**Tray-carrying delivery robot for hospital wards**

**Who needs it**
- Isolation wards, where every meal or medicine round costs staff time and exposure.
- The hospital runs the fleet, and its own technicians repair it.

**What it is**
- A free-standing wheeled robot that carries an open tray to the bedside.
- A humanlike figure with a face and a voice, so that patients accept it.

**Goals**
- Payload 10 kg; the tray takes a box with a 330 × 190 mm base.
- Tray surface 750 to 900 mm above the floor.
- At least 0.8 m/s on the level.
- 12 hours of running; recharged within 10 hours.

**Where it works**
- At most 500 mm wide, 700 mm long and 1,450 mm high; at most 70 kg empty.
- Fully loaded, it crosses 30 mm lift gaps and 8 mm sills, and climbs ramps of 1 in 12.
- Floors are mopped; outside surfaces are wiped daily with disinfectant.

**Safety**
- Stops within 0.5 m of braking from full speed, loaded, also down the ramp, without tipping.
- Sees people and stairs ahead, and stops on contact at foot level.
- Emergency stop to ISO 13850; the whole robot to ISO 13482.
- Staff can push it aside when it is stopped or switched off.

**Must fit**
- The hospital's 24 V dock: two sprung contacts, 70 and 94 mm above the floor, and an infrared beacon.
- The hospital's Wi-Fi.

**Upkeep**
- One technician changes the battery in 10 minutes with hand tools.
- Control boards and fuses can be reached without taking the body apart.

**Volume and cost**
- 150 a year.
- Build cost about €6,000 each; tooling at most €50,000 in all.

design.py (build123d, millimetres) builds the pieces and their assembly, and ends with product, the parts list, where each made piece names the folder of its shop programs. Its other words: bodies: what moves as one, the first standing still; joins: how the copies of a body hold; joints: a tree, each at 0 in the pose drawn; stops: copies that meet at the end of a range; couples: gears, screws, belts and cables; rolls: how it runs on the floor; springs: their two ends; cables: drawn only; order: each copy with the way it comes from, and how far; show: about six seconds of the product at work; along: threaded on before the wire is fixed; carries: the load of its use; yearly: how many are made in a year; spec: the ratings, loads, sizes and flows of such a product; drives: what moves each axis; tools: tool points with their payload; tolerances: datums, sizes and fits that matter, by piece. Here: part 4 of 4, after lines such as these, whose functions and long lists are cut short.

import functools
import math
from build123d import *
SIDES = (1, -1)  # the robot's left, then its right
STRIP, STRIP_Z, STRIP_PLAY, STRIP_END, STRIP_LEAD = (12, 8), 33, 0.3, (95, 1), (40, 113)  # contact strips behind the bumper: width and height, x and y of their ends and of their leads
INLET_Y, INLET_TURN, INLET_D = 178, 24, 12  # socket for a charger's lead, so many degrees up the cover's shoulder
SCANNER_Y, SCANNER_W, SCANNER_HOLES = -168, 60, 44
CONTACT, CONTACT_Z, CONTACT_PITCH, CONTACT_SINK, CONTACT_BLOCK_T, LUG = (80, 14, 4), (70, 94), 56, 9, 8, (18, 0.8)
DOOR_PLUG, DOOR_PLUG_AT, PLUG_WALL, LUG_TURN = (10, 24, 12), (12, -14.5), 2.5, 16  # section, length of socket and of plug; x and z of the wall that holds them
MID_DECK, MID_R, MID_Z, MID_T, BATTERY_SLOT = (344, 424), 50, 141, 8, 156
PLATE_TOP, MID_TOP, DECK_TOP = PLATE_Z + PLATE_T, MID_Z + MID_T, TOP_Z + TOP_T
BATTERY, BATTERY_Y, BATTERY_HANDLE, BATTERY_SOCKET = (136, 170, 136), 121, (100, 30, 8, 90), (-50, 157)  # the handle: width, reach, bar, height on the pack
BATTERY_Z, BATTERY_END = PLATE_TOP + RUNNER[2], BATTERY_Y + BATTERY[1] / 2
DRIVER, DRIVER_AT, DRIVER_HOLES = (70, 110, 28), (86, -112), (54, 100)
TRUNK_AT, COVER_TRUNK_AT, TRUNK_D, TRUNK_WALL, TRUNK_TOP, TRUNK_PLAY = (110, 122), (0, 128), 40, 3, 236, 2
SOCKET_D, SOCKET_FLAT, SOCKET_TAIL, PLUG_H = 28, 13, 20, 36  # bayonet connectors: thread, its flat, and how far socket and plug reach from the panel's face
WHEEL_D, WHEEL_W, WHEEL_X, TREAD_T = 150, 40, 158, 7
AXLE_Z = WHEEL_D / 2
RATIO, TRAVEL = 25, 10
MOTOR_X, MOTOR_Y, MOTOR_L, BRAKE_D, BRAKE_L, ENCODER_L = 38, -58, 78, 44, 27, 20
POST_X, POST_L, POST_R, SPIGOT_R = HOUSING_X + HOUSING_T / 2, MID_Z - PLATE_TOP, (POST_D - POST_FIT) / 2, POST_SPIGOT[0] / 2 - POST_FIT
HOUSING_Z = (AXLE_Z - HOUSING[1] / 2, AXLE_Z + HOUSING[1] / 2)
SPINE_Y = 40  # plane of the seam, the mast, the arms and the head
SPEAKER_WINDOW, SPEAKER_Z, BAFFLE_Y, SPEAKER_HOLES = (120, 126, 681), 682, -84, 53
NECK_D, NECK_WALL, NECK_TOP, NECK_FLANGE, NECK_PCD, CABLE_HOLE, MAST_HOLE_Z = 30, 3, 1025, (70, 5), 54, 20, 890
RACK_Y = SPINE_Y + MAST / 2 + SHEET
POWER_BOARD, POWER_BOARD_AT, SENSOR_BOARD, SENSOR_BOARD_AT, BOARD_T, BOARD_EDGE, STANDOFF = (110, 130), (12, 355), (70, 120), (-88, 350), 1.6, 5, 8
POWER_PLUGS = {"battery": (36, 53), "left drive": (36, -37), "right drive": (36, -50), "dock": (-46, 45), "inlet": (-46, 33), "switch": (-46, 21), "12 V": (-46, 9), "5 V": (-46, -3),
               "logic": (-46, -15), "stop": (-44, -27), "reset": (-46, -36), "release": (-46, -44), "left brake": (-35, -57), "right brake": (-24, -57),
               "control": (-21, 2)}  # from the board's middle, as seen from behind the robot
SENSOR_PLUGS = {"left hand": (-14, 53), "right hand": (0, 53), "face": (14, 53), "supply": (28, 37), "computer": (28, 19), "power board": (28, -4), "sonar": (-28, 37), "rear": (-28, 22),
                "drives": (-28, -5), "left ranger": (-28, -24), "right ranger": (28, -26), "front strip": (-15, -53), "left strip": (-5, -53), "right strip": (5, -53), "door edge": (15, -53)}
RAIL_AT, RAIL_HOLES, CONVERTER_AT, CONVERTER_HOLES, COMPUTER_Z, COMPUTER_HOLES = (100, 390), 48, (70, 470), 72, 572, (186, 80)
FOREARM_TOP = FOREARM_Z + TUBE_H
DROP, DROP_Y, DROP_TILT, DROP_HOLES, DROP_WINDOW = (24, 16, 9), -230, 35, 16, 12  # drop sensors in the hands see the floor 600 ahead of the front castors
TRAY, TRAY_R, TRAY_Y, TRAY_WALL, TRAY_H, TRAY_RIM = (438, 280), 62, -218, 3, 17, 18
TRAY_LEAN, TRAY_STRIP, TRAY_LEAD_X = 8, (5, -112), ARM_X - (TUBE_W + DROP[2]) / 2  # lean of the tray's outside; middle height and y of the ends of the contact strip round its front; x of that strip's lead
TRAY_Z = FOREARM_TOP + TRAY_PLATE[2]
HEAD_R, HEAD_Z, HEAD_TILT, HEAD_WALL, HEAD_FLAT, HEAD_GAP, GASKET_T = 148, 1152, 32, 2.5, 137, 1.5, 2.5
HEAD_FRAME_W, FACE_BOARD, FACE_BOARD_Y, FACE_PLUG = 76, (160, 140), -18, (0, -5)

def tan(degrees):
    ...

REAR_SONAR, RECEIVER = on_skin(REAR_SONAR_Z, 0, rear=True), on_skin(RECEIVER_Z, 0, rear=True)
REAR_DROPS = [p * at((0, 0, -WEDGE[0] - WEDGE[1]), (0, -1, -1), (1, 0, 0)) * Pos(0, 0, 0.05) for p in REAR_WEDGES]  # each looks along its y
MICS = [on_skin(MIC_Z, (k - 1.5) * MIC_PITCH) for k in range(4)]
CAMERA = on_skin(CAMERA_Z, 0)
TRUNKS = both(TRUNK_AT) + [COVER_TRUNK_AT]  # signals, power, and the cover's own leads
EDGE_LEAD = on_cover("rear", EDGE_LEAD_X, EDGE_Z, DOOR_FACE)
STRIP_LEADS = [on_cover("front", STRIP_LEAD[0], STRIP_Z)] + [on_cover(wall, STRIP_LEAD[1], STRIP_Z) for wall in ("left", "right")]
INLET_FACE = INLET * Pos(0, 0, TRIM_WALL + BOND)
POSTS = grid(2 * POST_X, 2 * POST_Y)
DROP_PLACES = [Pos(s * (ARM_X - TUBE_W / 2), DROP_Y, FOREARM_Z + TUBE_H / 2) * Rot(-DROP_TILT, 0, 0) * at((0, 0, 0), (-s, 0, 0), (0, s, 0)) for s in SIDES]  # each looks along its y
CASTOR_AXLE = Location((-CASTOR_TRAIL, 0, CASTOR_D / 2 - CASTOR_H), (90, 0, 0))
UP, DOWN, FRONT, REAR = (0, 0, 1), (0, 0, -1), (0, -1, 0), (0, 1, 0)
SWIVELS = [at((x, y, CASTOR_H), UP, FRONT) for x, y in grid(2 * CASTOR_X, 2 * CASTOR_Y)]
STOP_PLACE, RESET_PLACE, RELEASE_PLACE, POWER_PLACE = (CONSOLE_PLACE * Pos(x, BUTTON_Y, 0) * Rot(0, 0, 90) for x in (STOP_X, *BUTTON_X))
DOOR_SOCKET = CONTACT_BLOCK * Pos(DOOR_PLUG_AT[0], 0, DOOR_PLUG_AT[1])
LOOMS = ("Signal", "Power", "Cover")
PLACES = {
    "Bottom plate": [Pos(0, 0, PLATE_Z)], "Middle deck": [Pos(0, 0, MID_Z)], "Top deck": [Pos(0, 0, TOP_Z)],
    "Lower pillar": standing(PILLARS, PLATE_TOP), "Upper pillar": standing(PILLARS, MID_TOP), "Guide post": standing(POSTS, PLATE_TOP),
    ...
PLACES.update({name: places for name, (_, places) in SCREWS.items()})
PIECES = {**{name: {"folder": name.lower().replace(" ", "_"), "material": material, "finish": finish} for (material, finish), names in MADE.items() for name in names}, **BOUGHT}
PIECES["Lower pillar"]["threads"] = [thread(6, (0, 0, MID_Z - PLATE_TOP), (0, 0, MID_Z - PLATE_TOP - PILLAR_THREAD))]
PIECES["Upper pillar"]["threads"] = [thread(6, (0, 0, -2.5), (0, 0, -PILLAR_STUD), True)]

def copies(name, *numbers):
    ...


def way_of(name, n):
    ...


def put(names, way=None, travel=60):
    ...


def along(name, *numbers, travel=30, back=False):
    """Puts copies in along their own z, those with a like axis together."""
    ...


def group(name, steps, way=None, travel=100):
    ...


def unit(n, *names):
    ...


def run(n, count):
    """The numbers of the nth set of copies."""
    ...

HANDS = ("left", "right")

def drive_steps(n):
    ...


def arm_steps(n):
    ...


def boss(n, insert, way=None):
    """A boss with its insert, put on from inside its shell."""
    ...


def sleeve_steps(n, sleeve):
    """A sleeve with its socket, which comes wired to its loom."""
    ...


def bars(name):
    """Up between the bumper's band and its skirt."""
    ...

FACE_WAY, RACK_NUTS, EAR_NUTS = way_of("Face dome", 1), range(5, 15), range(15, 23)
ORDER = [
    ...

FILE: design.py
    *put("Battery runner", UP), *along("Runner screw"), *put(unit(1, "Battery stop"), UP), *along("Battery stop screw", 1, 2), *put("Battery strap", UP, 160), *along("Strap screw", travel=160),
    *put("Guide post", UP), *put("Lower pillar", UP), *along("Pillar foot screw"), *put("Stop washer", UP, 130),
    *group("left drive", drive_steps(1), UP, 160), *group("right drive", drive_steps(2), UP, 160),
    *along("Post washer"), *along("Post foot screw"), *put("Suspension spring", UP, 80),  # the posts are tightened once their carrier has lined them up
    *group("middle deck", put("Middle deck") + put("Rear castor block", DOWN) + put("Front castor block", DOWN) + along("Castor block screw")
           + [step for n in range(1, 5) for step in put(unit(n, "Castor plate", "Castor fork", "Castor wheel"), DOWN, 80)] + along("Castor screw", travel=110)
           + put("Bump stop", DOWN) + put("Servo driver", UP) + along("Driver screw")
           + [step for n in (1, 2) for step in group(f"sleeve {n}", sleeve_steps(n, f"Trunk sleeve-{n}"), UP)] + along("Sleeve screw", travel=120)
           + group("scanner", put("Laser scanner") + put("Scanner mount", DOWN) + along("Scanner screw"), UP) + along("Mount screw", travel=80), UP, 180),
    *along("Post head screw"), *put("Upper pillar", UP),
    *group("cover", put("Base cover") + along("Infrared ranger", back=True) + put("Front strip", FRONT, 260) + put("Left corner strip", (1, 1, 0)) + put("Right corner strip", (-1, 1, 0))
           + along("Left arch trim") + along("Right arch trim") + group("bumper", put("Bumper") + bars("Long bumper bar") + bars("Short bumper bar"), UP, 180) + along("Bumper screw")
           + along("Charger inlet") + along("Charger inlet nut") + group("sleeve 3", sleeve_steps(3, "Cover sleeve-1"), DOWN, 240)
           + [step for n in run(2, 4) for step in boss(n, "Door insert", FRONT)], UP, 230),
    *along("Cover screw"),
    *group("tower", [
        *group("mast", put("Mast foot") + put("Mast", UP) + put("Waist plate", UP, 200) + put("Shoulder beam", UP) + put("Neck tube", UP) + put("Neck flange", UP)),
        *along("Cable bush", 1), *put("Top deck", DOWN), *along("Mast screw"),
        *[step for n in (1, 2) for step in group(f"lower block {n}", put(unit(n, "Lower seam block")) + along("Seam insert", *run(n, 8)[:2]), UP)
          + group(f"waist block {n}", put(unit(n, "Waist seam block")) + along("Seam insert", *run(n, 8)[2:]), UP)],
        *along("Block screw", travel=120),
        *group("equipment plate", put("Equipment plate") + along("Clinch nut", *RACK_NUTS) + along("Standoff", *range(1, 9), back=True), REAR),
        *along("Rack screw"), *put("Rail", REAR), *put("Converter 12 V", REAR), *put("Converter 5 V", REAR), *put(unit(1, "Computer", "Antenna"), REAR),
        *along("Unit screw", travel=60), *put("Breaker", REAR), *put("Power board", REAR), *put("Sensor board", REAR), *along("Board screw", *range(1, 9)),
        *group("speaker bracket", put("Speaker bracket") + along("Small clinch nut"), FRONT), *along("Baffle screw"), *put("Loudspeaker", FRONT), *along("Speaker screw")], UP),
    *along("Deck screw"), *put([f"{loom} plug-1" for loom in LOOMS], UP, 15),
    *put("Battery", REAR, 230), *group("rear stop", put(unit(2, "Battery stop")) + put("Battery pad", FRONT), REAR), *along("Battery stop screw", 3, 4, travel=170),
    *group("door", put("Battery door") + along("Rear safety edge") + along("Contact block", back=True) + along("Charging contact") + along("Contact screw") + along("Contact spring washer")
           + along("Contact nut", 1, 2, 3, 4) + along("Contact lug") + along("Contact nut", 5, 6)
           + put("Door socket", (-1, 0, 0), 30) + put("Door plug", (-1, 0, 0), 20), REAR, 100), *along("Door screw"),
    *[step for n in (1, 2) for step in group(f"{HANDS[n - 1]} arm frame", put(unit(n, "Forearm tube")) + put(unit(n, "Upper arm tube"), UP) + put(unit(n, "Shoulder plate"), UP), (SIDES[n - 1], 0, 0))],
    *along("Shoulder screw"), *along("Shoulder dowel"), *along("Drop sensor", 1, 2), *along("Drop sensor screw"),
    *group("chest", put("Chest shell") + along("Camera", back=True) + along("Microphone", back=True) + put(unit(2, "Chest seal", "Shoulder seal"), REAR, 20), FRONT, 330),
    *group("back", put("Back shell") + put(unit(1, "Chest seal", "Shoulder seal"), FRONT, 20)
           + group("console", put("Console") + along("Touch screen") + along("Stop button body") + along("Stop button head") + along("Stop button nut", back=True, travel=60)
                   + along("Push button body", travel=50) + along("Push button head") + along("Push button nut", back=True, travel=60)
                   + along("Power switch body", travel=50) + along("Power switch button") + along("Power switch nut", back=True, travel=60) + along("Stop button contacts", back=True),
                   way_of("Console", 1)), REAR, 200),
    *along("Chest screw"), *arm_steps(1), *arm_steps(2), *along("Arm screw"), *along("Forearm screw"), *along("Elbow disc"), *along("Elbow screw"), *along("Elbow cap"), *put("Forearm lid", UP, 20),
    *group("tray", put("Tray plate") + put("Tray", UP) + put("Tray strip", FRONT), UP), *along("Tray washer", travel=50), *along("Tray screw", travel=50),
    *group("back of the head", put("Head shell") + put(copies("Head tab", 1, 2), FACE_WAY, 90) + put("Neck collar", DOWN) + put("Neck gasket", DOWN) + put("Head gasket", FACE_WAY), UP),
    *group("head frame", put("Head frame") + along("Clinch nut", *EAR_NUTS), FACE_WAY, 200),
    *group("face bracket", put("Face bracket") + along("Standoff", *range(9, 13), back=True), FACE_WAY, 200), *along("Neck screw"), *along("Cable bush", 2),
    *along("Face board"), *along("Board screw", *range(9, 13)),
    *group("face", put("Face dome") + put(copies("Head tab", 3, 4), [-v for v in FACE_WAY], 90), FACE_WAY, 200),
    *along("Ear ring"), *along("Ear screw"), *along("Ear cap"),
    {"group": "barrel front", "steps": put("Barrel front") + put("Speaker shield", FRONT) + along("Ultrasonic sensor", 1, 2, 3, 4, 5, back=True) + boss(9, "Trim insert") + boss(10, "Trim insert")
                                       + put("Waist seal", UP, 20)},
    {"put": ["@barrel front"], "path": [[0, -60, 0], [0, 0, -30], [0, -340, 0]]},  # it passes under the hands
    *group("barrel rear", put("Barrel rear") + along("Ultrasonic sensor", 8, back=True) + along("Dock receiver", back=True) + along("Sensor wedge", back=True) + along("Drop sensor", 3, 4) + [step for n in run(1, 4) for step in boss(n, "Hatch insert")]
           + boss(11, "Trim insert") + boss(12, "Trim insert") + put("Barrel seal", (0, -1, 1), 20), REAR, 200),
    *along("Barrel screw"), *put("Left flank trim", way_of("Ultrasonic sensor", 4)), *put("Right flank trim", way_of("Ultrasonic sensor", 5)), *along("Trim screw"),
    *put("Hatch", REAR), *along("Hatch screw"),
]


def joined(kind, *pairs):
    """Joins from (copy or copies, copy)."""
    return [[name, other, kind] for names, other in pairs for name in ([names] if isinstance(names, str) else names)]


JOINS = [
    # MIG fillet welds, in a jig; their beads are not drawn
    *joined("weld", (["Mast foot-1", "Waist plate-1", "Shoulder beam-1"], "Mast-1"), (["Shoulder beam-1", "Neck flange-1"], "Neck tube-1"),
            *[(unit(n, "Forearm tube", "Shoulder plate"), f"Upper arm tube-{n}") for n in (1, 2)]),
    # ABS cement between ABS pieces; acrylic foam tape or elastic sealant between unlike ones; retaining compound on the ball bushes
    *joined("glue", ([*unit(1, "Cover sleeve", "Left arch trim", "Right arch trim", "Front strip", "Left corner strip", "Right corner strip"), *copies("Infrared ranger")], "Base cover-1"),
            (["Speaker shield-1", "Waist seal-1", *copies("Ultrasonic sensor", 1, 2, 3, 4, 5), *copies("Shell boss", 9, 10)], "Barrel front-1"),
            (["Barrel seal-1", "Ultrasonic sensor-8", "Dock receiver-1", *copies("Sensor wedge"), *copies("Shell boss", *run(1, 4), 11, 12)], "Barrel rear-1"),
            (unit(1, "Chest seal", "Shoulder seal"), "Back shell-1"), (unit(2, "Chest seal", "Shoulder seal"), "Chest shell-1"), ("Neck gasket-1", "Neck collar-1"),
            *[(copies("Guide bush", *run(n, 2)), f"Bearing housing-{n}") for n in (1, 2)],
            (copies("Shell boss", *run(2, 4)), "Base cover-1"), ("Rear safety edge-1", "Battery door-1"), ("Battery pad-1", "Battery stop-2"),
            (["Camera-1", *copies("Microphone")], "Chest shell-1"), (["Back shell-1", "Touch screen-1"], "Console-1"), ("Tray-1", "Tray plate-1"), ("Tray strip-1", "Tray-1"),
            *[(f"Drop sensor-{n + 2}", f"Sensor wedge-{n}") for n in (1, 2)],
            ("Ultrasonic sensor-6", "Left forearm-1"), ("Ultrasonic sensor-7", "Right forearm-1"), *[(f"Forearm lid-{n}", f"Forearm tube-{n}") for n in (1, 2)],
            (["Neck collar-1", *copies("Head tab", 1, 2), *copies("Head gasket")], "Head shell-1"), (copies("Head tab", 3, 4), "Face dome-1"),
            (copies("Stop washer"), "Bottom plate-1")),
    *joined("press", *[(f"Clinch nut-{n}", f"Cover angle-{n}") for n in range(1, 5)], (copies("Clinch nut", *RACK_NUTS), "Equipment plate-1"), (copies("Clinch nut", *EAR_NUTS), "Head frame-1"),
            (copies("Small clinch nut"), "Speaker bracket-1"), (copies("Standoff", *range(1, 9)), "Equipment plate-1"), (copies("Standoff", *range(9, 13)), "Face bracket-1"),
            *[(f"Door insert-{n}", f"Shell boss-{n + 4}") for n in range(1, 5)],
            *[(f"Hatch insert-{n}", f"Shell boss-{n}") for n in range(1, 5)], *[(f"Trim insert-{n}", f"Shell boss-{n + 8}") for n in range(1, 5)],
            *[(copies("Seam insert", *run(n, 8)[:2]), f"Lower seam block-{n}") for n in (1, 2)], *[(copies("Seam insert", *run(n, 8)[2:]), f"Waist seam block-{n}") for n in (1, 2)],
            *[(copies("Bearing inner ring", *run(n, 2)), f"Wheel shaft-{n}") for n in (1, 2)], (copies("Shoulder dowel"), "Shoulder beam-1")),
    *joined("snap", ("Cable bush-1", "Mast-1"), ("Cable bush-2", "Head frame-1"),
            ("Breaker-1", "Rail-1"), ("Door socket-1", "Contact block-1"), *[(f"Ear cap-{n}", f"Ear ring-{n}") for n in (1, 2)], *[(f"Elbow cap-{n}", f"Elbow disc-{n}") for n in (1, 2)],
            *[(f"Shaft circlip-{n}", f"Wheel shaft-{n}") for n in (1, 2)]),
    *joined("overmould", *[(f"Wheel tread-{n}", f"Wheel hub-{n}") for n in (1, 2)]),
    *joined("clamp", *[(f"Gearbox input-{n}", f"Motor rotor-{n}") for n in (1, 2)]),
]

BODIES, JOINTS, STOPS, SPRINGS, COUPLES, DRIVES = {"frame": ["Bottom plate-1"]}, [], [], [], [], []
for n, (hand, side) in enumerate(zip(HANDS, SIDES), 1):
    carrier, wheel, rotor = f"{hand} carrier", f"{hand} wheel", f"{hand} rotor"
    BODIES[carrier] = (unit(n, "Bearing housing", "Gearbox case", "Motor stator", "Brake body", "Encoder housing") + copies("Bearing outer ring", *run(n, 2)) + copies("Guide bush", *run(n, 2))
                       + [c for name in ("Gearbox screw", "Motor screw") for c in copies(name, *run(n, 4))])
    BODIES[wheel] = (unit(n, "Wheel shaft", "Wheel hub", "Wheel tread", "Wheel key", "Gearbox key", "Shaft circlip", "Wheel washer", "Wheel screw", "Gearbox output", "Shaft set screw")
                     + copies("Bearing inner ring", *run(n, 2)))
    BODIES[rotor] = unit(n, "Motor rotor", "Brake disc", "Encoder disc", "Gearbox input", "Clamp screw")
    JOINTS += [{"name": f"{hand} suspension", "type": "slide", "on": "frame", "moves": carrier, "at": [side * POST_X, 0, AXLE_Z], "axis": UP, "range": [-TRAVEL, TRAVEL]},
               {"name": wheel, "type": "hinge", "on": carrier, "moves": wheel, "at": [side * WHEEL_X, 0, AXLE_Z], "axis": [1, 0, 0]},
               {"name": rotor, "type": "hinge", "on": carrier, "moves": rotor, "at": [side * MOTOR_X, MOTOR_Y, AXLE_Z], "axis": REAR}]
    STOPS += [{"joint": f"{hand} suspension", "at": TRAVEL, "between": unit(n, "Bearing housing", "Bump stop")},
              {"joint": f"{hand} suspension", "at": -TRAVEL, "between": [f"Bearing housing-{n}", f"Stop washer-{2 * n}"]}]
    SPRINGS += [{"copy": f"Suspension spring-{k}", "from": [carrier, [*POSTS[k - 1], HOUSING_Z[1]]], "to": ["frame", [*POSTS[k - 1], MID_Z]]} for k in run(n, 2)]
    COUPLES += [{"follows": rotor, "drive": wheel, "ratio": side * RATIO, "between": unit(n, "Gearbox input", "Gearbox output"), "unit": True}]
    DRIVES += [{"joint": wheel, "by": unit(n, "Motor stator", "Motor rotor"), "rated": 6.8, "peak": 10, "speed": 720, "brake": True}]
CORNERS = ("rear left", "front left", "rear right", "front right")
for n, (corner, swivel) in enumerate(zip(CORNERS, SWIVELS), 1):
    BODIES[f"{corner} fork"], BODIES[f"{corner} castor"] = unit(n, "Castor fork"), unit(n, "Castor wheel")
    JOINTS += [{"name": f"{corner} swivel", "type": "hinge", "on": "frame", "moves": f"{corner} fork", "at": list(swivel.position), "axis": UP},
               {"name": f"{corner} castor", "type": "hinge", "on": f"{corner} fork", "moves": f"{corner} castor", "at": list((swivel * CASTOR_AXLE).position), "axis": [1, 0, 0]}]
for name, piece, n, stroke in (("stop button", "Stop button head", 1, 5), ("power switch", "Power switch button", 1, 2.5), ("reset button", "Push button head", 1, 2.5), ("brake release", "Push button head", 2, 2.5)):
    BODIES[name] = copies(piece, n)
    JOINTS += [{"name": name, "type": "slide", "on": "frame", "moves": name, "at": list(PLACES[piece][n - 1].position), "axis": [-v for v in way_of(piece, n)], "range": [0, stroke]}]


def cable(d, colour, *corners, end_on="frame"):
    """A cable along its corners, bent at four diameters' radius; its last leg belongs to the body end_on."""
    points = [Vector(p.position if isinstance(p, Location) else p) for p in corners]
    ways = [(b - a).normalized() for a, b in zip(points, points[1:])]
    through = [(points[0], ways[0])]
    for corner, before, after in zip(points[1:], ways, ways[1:]):
        reach = 4 * d * tan(before.get_angle(after) / 2)
        through += [(corner - before * reach, before), (corner + after * reach, after)]
    through.append((points[-1], ways[-1]))
    return {"d": d, "finish": f"{colour} rubber",
            "through": [[end_on if k >= len(through) - 2 else "frame", [round(v, 2) for v in p], [round(v, 4) for v in way]] for k, (p, way) in enumerate(through)]}


def plugged(board, spots, name, y):
    """From a board's plug straight back to y."""
    p = (PLACES[board][0] * Pos(*spots[name], BOARD_T)).position
    return [p, (p.X, y, p.Z)]


def power_plug(name, y):
    return plugged("Power board", POWER_PLUGS, name, y)


def sensor_plug(name, y):
    return plugged("Sensor board", SENSOR_PLUGS, name, y)


def parted(d, colour, above, way, below, end_on="frame"):
    """A lead in two lengths: from the tower down into a plug, and from its socket on into the base. way: the loom, the pin's place, and the heights of the bends over and under it."""
    loom, dx, dy, top, low = way
    x, y, _ = Vector(TRUNKS[LOOMS.index(loom)]) + Vector(dx, dy)
    return [cable(d, colour, *above, (x, y, top), (x, y, TRUNK_TOP + PLUG_H)), cable(d, colour, (x, y, TRUNK_TOP - SOCKET_TAIL), (x, y, low), *below, end_on=end_on)]


def behind(place, depth, free=22, x=0):
    """Into the back of a unit."""
    return [place * Pos(x, 0, -depth - free), place * Pos(x, 0, -depth)]


def port(x, way, free=30):
    """From the computer's upper or lower face."""
    return [(x, RACK_Y + 16, COMPUTER_Z + way * (55 + k)) for k in (0, free)]


def terminal(x, z, way, free, y=11):
    return [(x, RACK_Y + y, z + way * k) for k in (0, free)]


def to_brake(side):
    """Down through the window in the middle deck, with slack for the suspension."""
    return [(side * 14, -60, 154), (side * 14, -104, 150), (side * 14, -110, 126), (side * MOTOR_X, -150, 124), (side * MOTOR_X, -150, AXLE_Z + BRAKE_D / 2)]


def to_ranger(n):
    return [PLACES["Infrared ranger"][n] * Pos(0, 7 + free, -10) for free in (20, 0)]


SONARS = [PLACES["Ultrasonic sensor"][k] for k in (3, 0, 1, 2, 4)]
TERMINAL_X, TERMINAL_Z, BREAKER_X = DRIVER_AT[0] - DRIVER[0] / 2, MID_TOP + 10, -RAIL_AT[0]
DOOR_SOCKET_BACK, DOOR_PLUG_BACK = -DOOR_PLUG[1] / 3, 2 * DOOR_PLUG[1] / 3 + DOOR_PLUG[2]


def to_door(k):
    """The door's leads lie in a loop on the middle deck, so that it can be drawn back and unplugged."""
    return [DOOR_SOCKET * Pos(DOOR_PLUG_BACK + free, 4.6 * k - 2.3, 0) for free in (20 + 5 * k, 0)]


# Supply rails
#   24 V: battery, 30 A -> two-pole breaker, 25 A -> power board. The dock's contacts and the charger inlet feed it through a diode each and a 7.5 A fuse, so both are dead until used.
#   24 V drives: 15 A fuse -> two relays in series -> both servo drivers (5.5 A rated, 8 A peak each), 2 x 1.5 mm2. Each relay's coil runs through its own contact of the stop button
#     and of a latch that only the reset button sets. The sensor board closes them once 100 Ohm has charged the drivers, and not if it finds a contact welded.
#     A plug in the charger inlet opens its break contact, which drops both relays and the brakes and is reported to the sensor board.
#   24 V brakes, 0.25 A each: through the stop button's second contact, lifted by the sensor board. Holding the release button lifts them, also when stopped or switched off.
#   24 V auxiliary: 5 A fuse -> power switch -> both converters, and the drivers' logic, so that CAN and the encoders live through a stop.
#   12 V, 5 A: computer, 1.3 A, which feeds the scanner, screen, camera, microphones and loudspeaker through their own cables.
#   5 V, 5 A: sensor board, 0.8 A, which feeds eight ultrasonic sensors, four drop sensors and the dock receiver (four-core leads with RS485), two rangers and the face board.
# Any pressed or cut safety edge opens both inhibit inputs of both drivers, so both wheels stop. Backing off is a step of its own: the sensor board closes the input
#   that leads away from that edge, for 2 s at most. Scanner and sonars slow it to 0.1 m/s near anything, and it reverses no faster. The dock's sprung fingers reach the contacts over the door's edge.
# The left hand's lead has two more cores, which go on past the drop sensor to the tray's contact strip.
# Each motor, and each encoder with its Hall sensors, has its own cable to its servo driver. CAN: computer -> sensor board -> left driver -> right driver, with the inhibit lines.
# Every lead between the tower and the base or the cover parts at one of the three plugs on the top deck.
# Plug housings on the boards, and the ties and clips that hold the looms to the mast, the decks and the inside of the cover, are not drawn
CABLES = [
    *parted(4.5, "black", terminal(BREAKER_X + 9, RAIL_AT[1] - 42, -1, 29, 30), ("Power", 0, 9, 286, 154),
            [(-100, BATTERY_END + 4, BATTERY_SOCKET[1] - 2.8), (BATTERY_SOCKET[0], BATTERY_END + 4, BATTERY_SOCKET[1] - 2.8)]),
    *parted(4.5, "red", terminal(BREAKER_X - 9, RAIL_AT[1] - 42, -1, 14, 30), ("Power", -6, 7, 293, 160),
            [(-108, BATTERY_END + 4, BATTERY_SOCKET[1] + 2.8), (BATTERY_SOCKET[0], BATTERY_END + 4, BATTERY_SOCKET[1] + 2.8)]),
    *[cable(4.5, colour, *terminal(BREAKER_X + s * 9, RAIL_AT[1] + 42, 1, 26 - s * 4, 30), (BREAKER_X + s * 9, 140 - s * 4, RAIL_AT[1] + 68 - s * 4),
            *[Vector(p) + Vector(-s * 3.6, 0, 0) for p in power_plug("battery", 140 - s * 4)[::-1]])
      for s, colour in zip(SIDES, ("black", "red"))],
    *parted(6, "black", power_plug("left drive", 120), ("Power", -1, -1, 314, 167), [(-76, 14, 159), (TERMINAL_X + 4, -8, TERMINAL_Z), (TERMINAL_X + 4, -74, TERMINAL_Z)]),
    *parted(6, "black", power_plug("right drive", 116), ("Power", 7, -3, 305, 158), [(-94, -4, 159), (-TERMINAL_X - 4, -40, TERMINAL_Z), (-TERMINAL_X - 4, -74, TERMINAL_Z)]),
    *parted(3, "black", power_plug("left brake", 106), ("Power", -1, -10, 290, 168), [(-100, 30, 172), (14, -1, 168), *to_brake(1)], "left carrier"),
    *parted(3, "black", power_plug("right brake", 100), ("Power", -5, -8, 294, 172), [(-106, 20, 172), (-14, -10, 174), *to_brake(-1)], "right carrier"),
    *[lead for s, hand in zip(SIDES, HANDS) for lead in (
        cable(5, "orange", (s * TERMINAL_X, -82, TERMINAL_Z), (s * 18, -82, TERMINAL_Z), (s * MOTOR_X, -70, 109.5), (s * MOTOR_X, MOTOR_Y - 40, 109.5), end_on=f"{hand} carrier"),
        cable(4, "grey", (s * TERMINAL_X, -113, TERMINAL_Z + 3), (s * 26, -113, TERMINAL_Z + 3), (s * 24, -113, 129), (s * MOTOR_X, -173, 129), (s * MOTOR_X, -173, AXLE_Z + 22), end_on=f"{hand} carrier"))],
    *parted(3, "black", power_plug("logic", 100), ("Power", -8, -3, 328, 166), [(-112, 70, 166), (-100, -30, 166), (-100, -69, 166)]),
    cable(3, "black", (-82, -69, 157), (-82, -46, 154), (82, -46, 154), (82, -69, 157)),
    *parted(4, "red", power_plug("dock", 145), ("Power", 6, 7, 330, 169), [(-114, 154, 168), (-157, 156, 162), (-155, 189, 164), (-75, 185, 168), (-73, 200, 122), (-61, 215, 91), *to_door(0)]),
    *parted(3, "yellow", sensor_plug("door edge", 149), ("Power", 9, 3, 296, 174), [(-102, 160, 173), (-152, 160, 172), (-150, 185, 170), (-73, 180, 174), (-73, 192, 104), (-69, 229, 106), *to_door(1)]),
    *[cable(2.5, colour, lug * Pos(LUG[0], 0, 2.5), DOOR_SOCKET * Pos(DOOR_SOCKET_BACK, -2.8 * s, 0)) for s, colour, lug in zip(SIDES, ("black", "red"), PLACES["Contact lug"])],
    cable(3, "yellow", *behind(EDGE_LEAD, 0, 22)[::-1], *[DOOR_SOCKET * Pos(DOOR_SOCKET_BACK - free, 0, -2.5) for free in (54, 0)]),
    *parted(4, "violet", sensor_plug("drives", 118)[:1], ("Signal", 6, -4, 345, 166), [(90, 20, 168), (90, -69, 168)]),
    *parted(4, "black", [*port(-10, -1, 24), (-10, 150, 490), (56, 160, 400), (101, 146, 320)], ("Signal", -2, 6, 292, 172),
            [(100, 60, 172), (70, 10, 174), (8, -20, 175), (8, -100, 172), (8, SCANNER_Y + SCANNER_W / 2, 172)]),
    *parted(4, "red", power_plug("inlet", 133), ("Cover", -3, 7, 321, 181),
            [(69, 153, 182), (146, 155, 182), (178, 150, 161), *[INLET_FACE * Pos(-INLET_D / 2 - free, 0, -10) for free in (22, 0)]]),

    *parted(3, "yellow", sensor_plug("left strip", 162), ("Cover", 2, 5, 289, 182), [(73, 147, 183), (146, 146, 183), (177, 120, 164), (187, STRIP_LEAD[1], 120), *behind(STRIP_LEADS[1], 0, 17)]),
    *parted(3, "yellow", sensor_plug("right strip", 95), ("Cover", 4, -10, 326, 181), [(-70, 146, 184), (-146, 147, 183), (-176, 119, 164), (-187, STRIP_LEAD[1], 120), *behind(STRIP_LEADS[2], 0, 17)]),
    *parted(3, "yellow", sensor_plug("front strip", 177), ("Cover", 7, -8, 283, 181), [(40, 38, 184), (40, -185, 178), (36, -222, 157), (52, -236, 120), *behind(STRIP_LEADS[0], 0, 17)]),
    *parted(3, "grey", sensor_plug("left ranger", 100), ("Cover", 7, -1, 322, 182), [(47, 42, 184), (51, -186, 184), (80, -222, 158), *to_ranger(0)]),
    *parted(3, "grey", sensor_plug("right ranger", 110), ("Cover", -5, -6, 322, 182), [(-46, 40, 184), (-50, -186, 184), (-80, -222, 158), *to_ranger(1)]),
    cable(4, "yellow", *power_plug("stop", 128), (42, 140, 420), (42, 122, 700), (42, 92, 850), *behind(STOP_PLACE, 47, 26)),
    *[cable(4, "black", *power_plug(name, y), (x, y, 440), (x, 122, 700), (x, 96, 850), *behind(place, 37, 28))
      for name, place, x, y in (("reset", RESET_PLACE, 4, 138), ("release", RELEASE_PLACE, -23, 146), ("switch", POWER_PLACE, -50, 124))],
    cable(4, "black", *power_plug("12 V", 112), (-56, 112, 420), *terminal(-56, CONVERTER_AT[1] - 23, -1, 22)[::-1]),
    cable(4, "black", *power_plug("5 V", 104), (46, 104, 422), *terminal(46, CONVERTER_AT[1] - 23, -1, 22)[::-1]),
    cable(4, "black", terminal(-70, CONVERTER_AT[1] + 23, 1, 0, 16)[0], port(-70, -1)[0]),
    cable(3, "black", *sensor_plug("supply", 100), (64, 100, 426), *terminal(64, CONVERTER_AT[1] - 23, -1, 20)[::-1]),
    cable(3, "grey", *sensor_plug("power board", 116), *power_plug("control", 116)[::-1]),
    cable(4, "violet", *sensor_plug("computer", 122), (10, 122, 486), *port(10, -1)[::-1]),
    cable(4, "violet", (74, -69, 168), (74, -36, 169), (-74, -36, 169), (-74, -69, 168)),
    cable(3, "grey", *sensor_plug("rear", 152), (116, 156, 276), *[REAR_DROPS[0] * Pos(-DROP[0] / 2 - free, 0, DROP[2] / 2) for free in (20, 0)]),
    *[cable(3, "grey", drop * Pos(s * DROP[0] / 2, 0, DROP[2] / 2), RECEIVER * Pos(-s * 15, 0, -11)) for s, drop in zip(SIDES, REAR_DROPS)],
    cable(3, "grey", *[REAR_DROPS[1] * Pos(DROP[0] / 2 + free, 0, DROP[2] / 2) for free in (0, 20)], (-122, 158, 270), (-122, 152, 560), *behind(REAR_SONAR, 18, x=12)),
    cable(3, "yellow", *[(TRAY_LEAD_X, TRAY_Y - TRAY[1] / 2 + y, z) for y, z in ((0.7, TRAY_Z + TRAY_STRIP[0]), (15, TRAY_Z + TRAY_STRIP[0]), (33, FOREARM_TOP - 4))],
          *[DROP_PLACES[0] * Pos(-DROP[0] / 2 - free, 0, DROP[2] / 2) for free in (7, 0)]),
    cable(3, "grey", *sensor_plug("sonar", 100), (148, 100, 350), *behind(SONARS[0], 18, x=12)),
    *[cable(3, "grey", *behind(a, 18, x=-12)[::-1], *behind(b, 18, x=12)) for a, b in zip(SONARS, SONARS[1:])],
    *[cable(3, "grey", *sensor_plug(f"{hand} hand", 114), (s * 96, 116, 520), (s * 96, 112, 700), (s * 66, 82, 820), (s * 76, 58, 918), (s * 90, 58, 944), (s * 112, 58, 944), (s * 153, 58, 786),
            (s * 154.6, -90, 786), (s * 153.5, -180, 773), *[drop * Pos(s * (DROP[0] / 2 + free), 0, DROP[2] / 2) for free in (7, 0)]) for s, hand, drop in zip(SIDES, HANDS, DROP_PLACES)],
    *[cable(3, "grey", *[drop * Pos(0, 0, DROP[2] + free) for free in (0, 14)], *behind(sonar, 18, x=-s * 18)) for s, drop, sonar in zip(SIDES, DROP_PLACES, PLACES["Ultrasonic sensor"][5:7])],
    cable(4, "grey", *sensor_plug("face", 120), (52, 120, 700), (48, 80, 790), (40, -6, 860), (0, -6, MAST_HOLE_Z), (0, SPINE_Y, MAST_HOLE_Z), (0, SPINE_Y, HEAD_Z + FACE_PLUG[1]), PLACES["Face board"][0] * Pos(*FACE_PLUG, 0)),
    cable(5, "black", *port(12, 1, 60), (12, 104, 800), *behind(PLACES["Touch screen"][0], 14, 36, -12)),
    cable(3, "black", *port(-28, 1, 100), (-28, -40, SPEAKER_Z + 48), (0, -72, SPEAKER_Z + 48), (0, -72, SPEAKER_Z + 23.3)),
    cable(3, "black", *port(-42, 1, 160), (-42, -2, 860), CAMERA * Pos(0, -40, -15), CAMERA * Pos(0, -12, -15)),
    *[cable(1.5, "grey", *port(-60 + 3 * k, 1, 160), (-60 + 3 * k, -8, 850), *behind(mic, 2.9, 14)) for k, mic in enumerate(MICS)],
]

product = {
    "name": "Hospital delivery service robot with tray",
    "yearly": 150,
    "pieces": PIECES,
    "bodies": BODIES,
    "joins": JOINS,
    "joints": JOINTS,
    "stops": STOPS,
    "springs": SPRINGS,
    "couples": COUPLES,
    "drives": DRIVES,
    "rolls": {"along": FRONT, "wheels": [[f"{hand} wheel", f"Wheel tread-{n}"] for n, hand in enumerate(HANDS, 1)] + [[f"{corner} castor", f"Castor wheel-{n}"] for n, corner in enumerate(CORNERS, 1)]},
    "tools": [{"on": "Tray-1", "at": [0, TRAY_Y, TRAY_Z + TRAY_WALL], "payload_kg": 10}],
    "carries": [{"on": ["Tray-1"], "newtons": 100}],
    "tolerances": {"together": [["Shoulder beam", "Shoulder plate"]]},
    "cables": CABLES,
    "order": ORDER,
    "show": [{"light": True, "seconds": 0.5}, {"move": {"roll": 900}, "seconds": 2},
             {"move": {"left suspension": TRAVEL, "right suspension": TRAVEL}, "seconds": 0.4}, {"move": {"left suspension": 0, "right suspension": 0}, "seconds": 0.4},
             {"move": {f"{corner} swivel": 180 for corner in CORNERS}, "seconds": 0.8}, {"move": {"roll": 0}, "seconds": 2}],
    "spec": {"size": [TRAY[0], None, HEAD_Z + HEAD_R], "grams": 55000, "volts": 24, "watts": 55, "run_hours": 12},
}
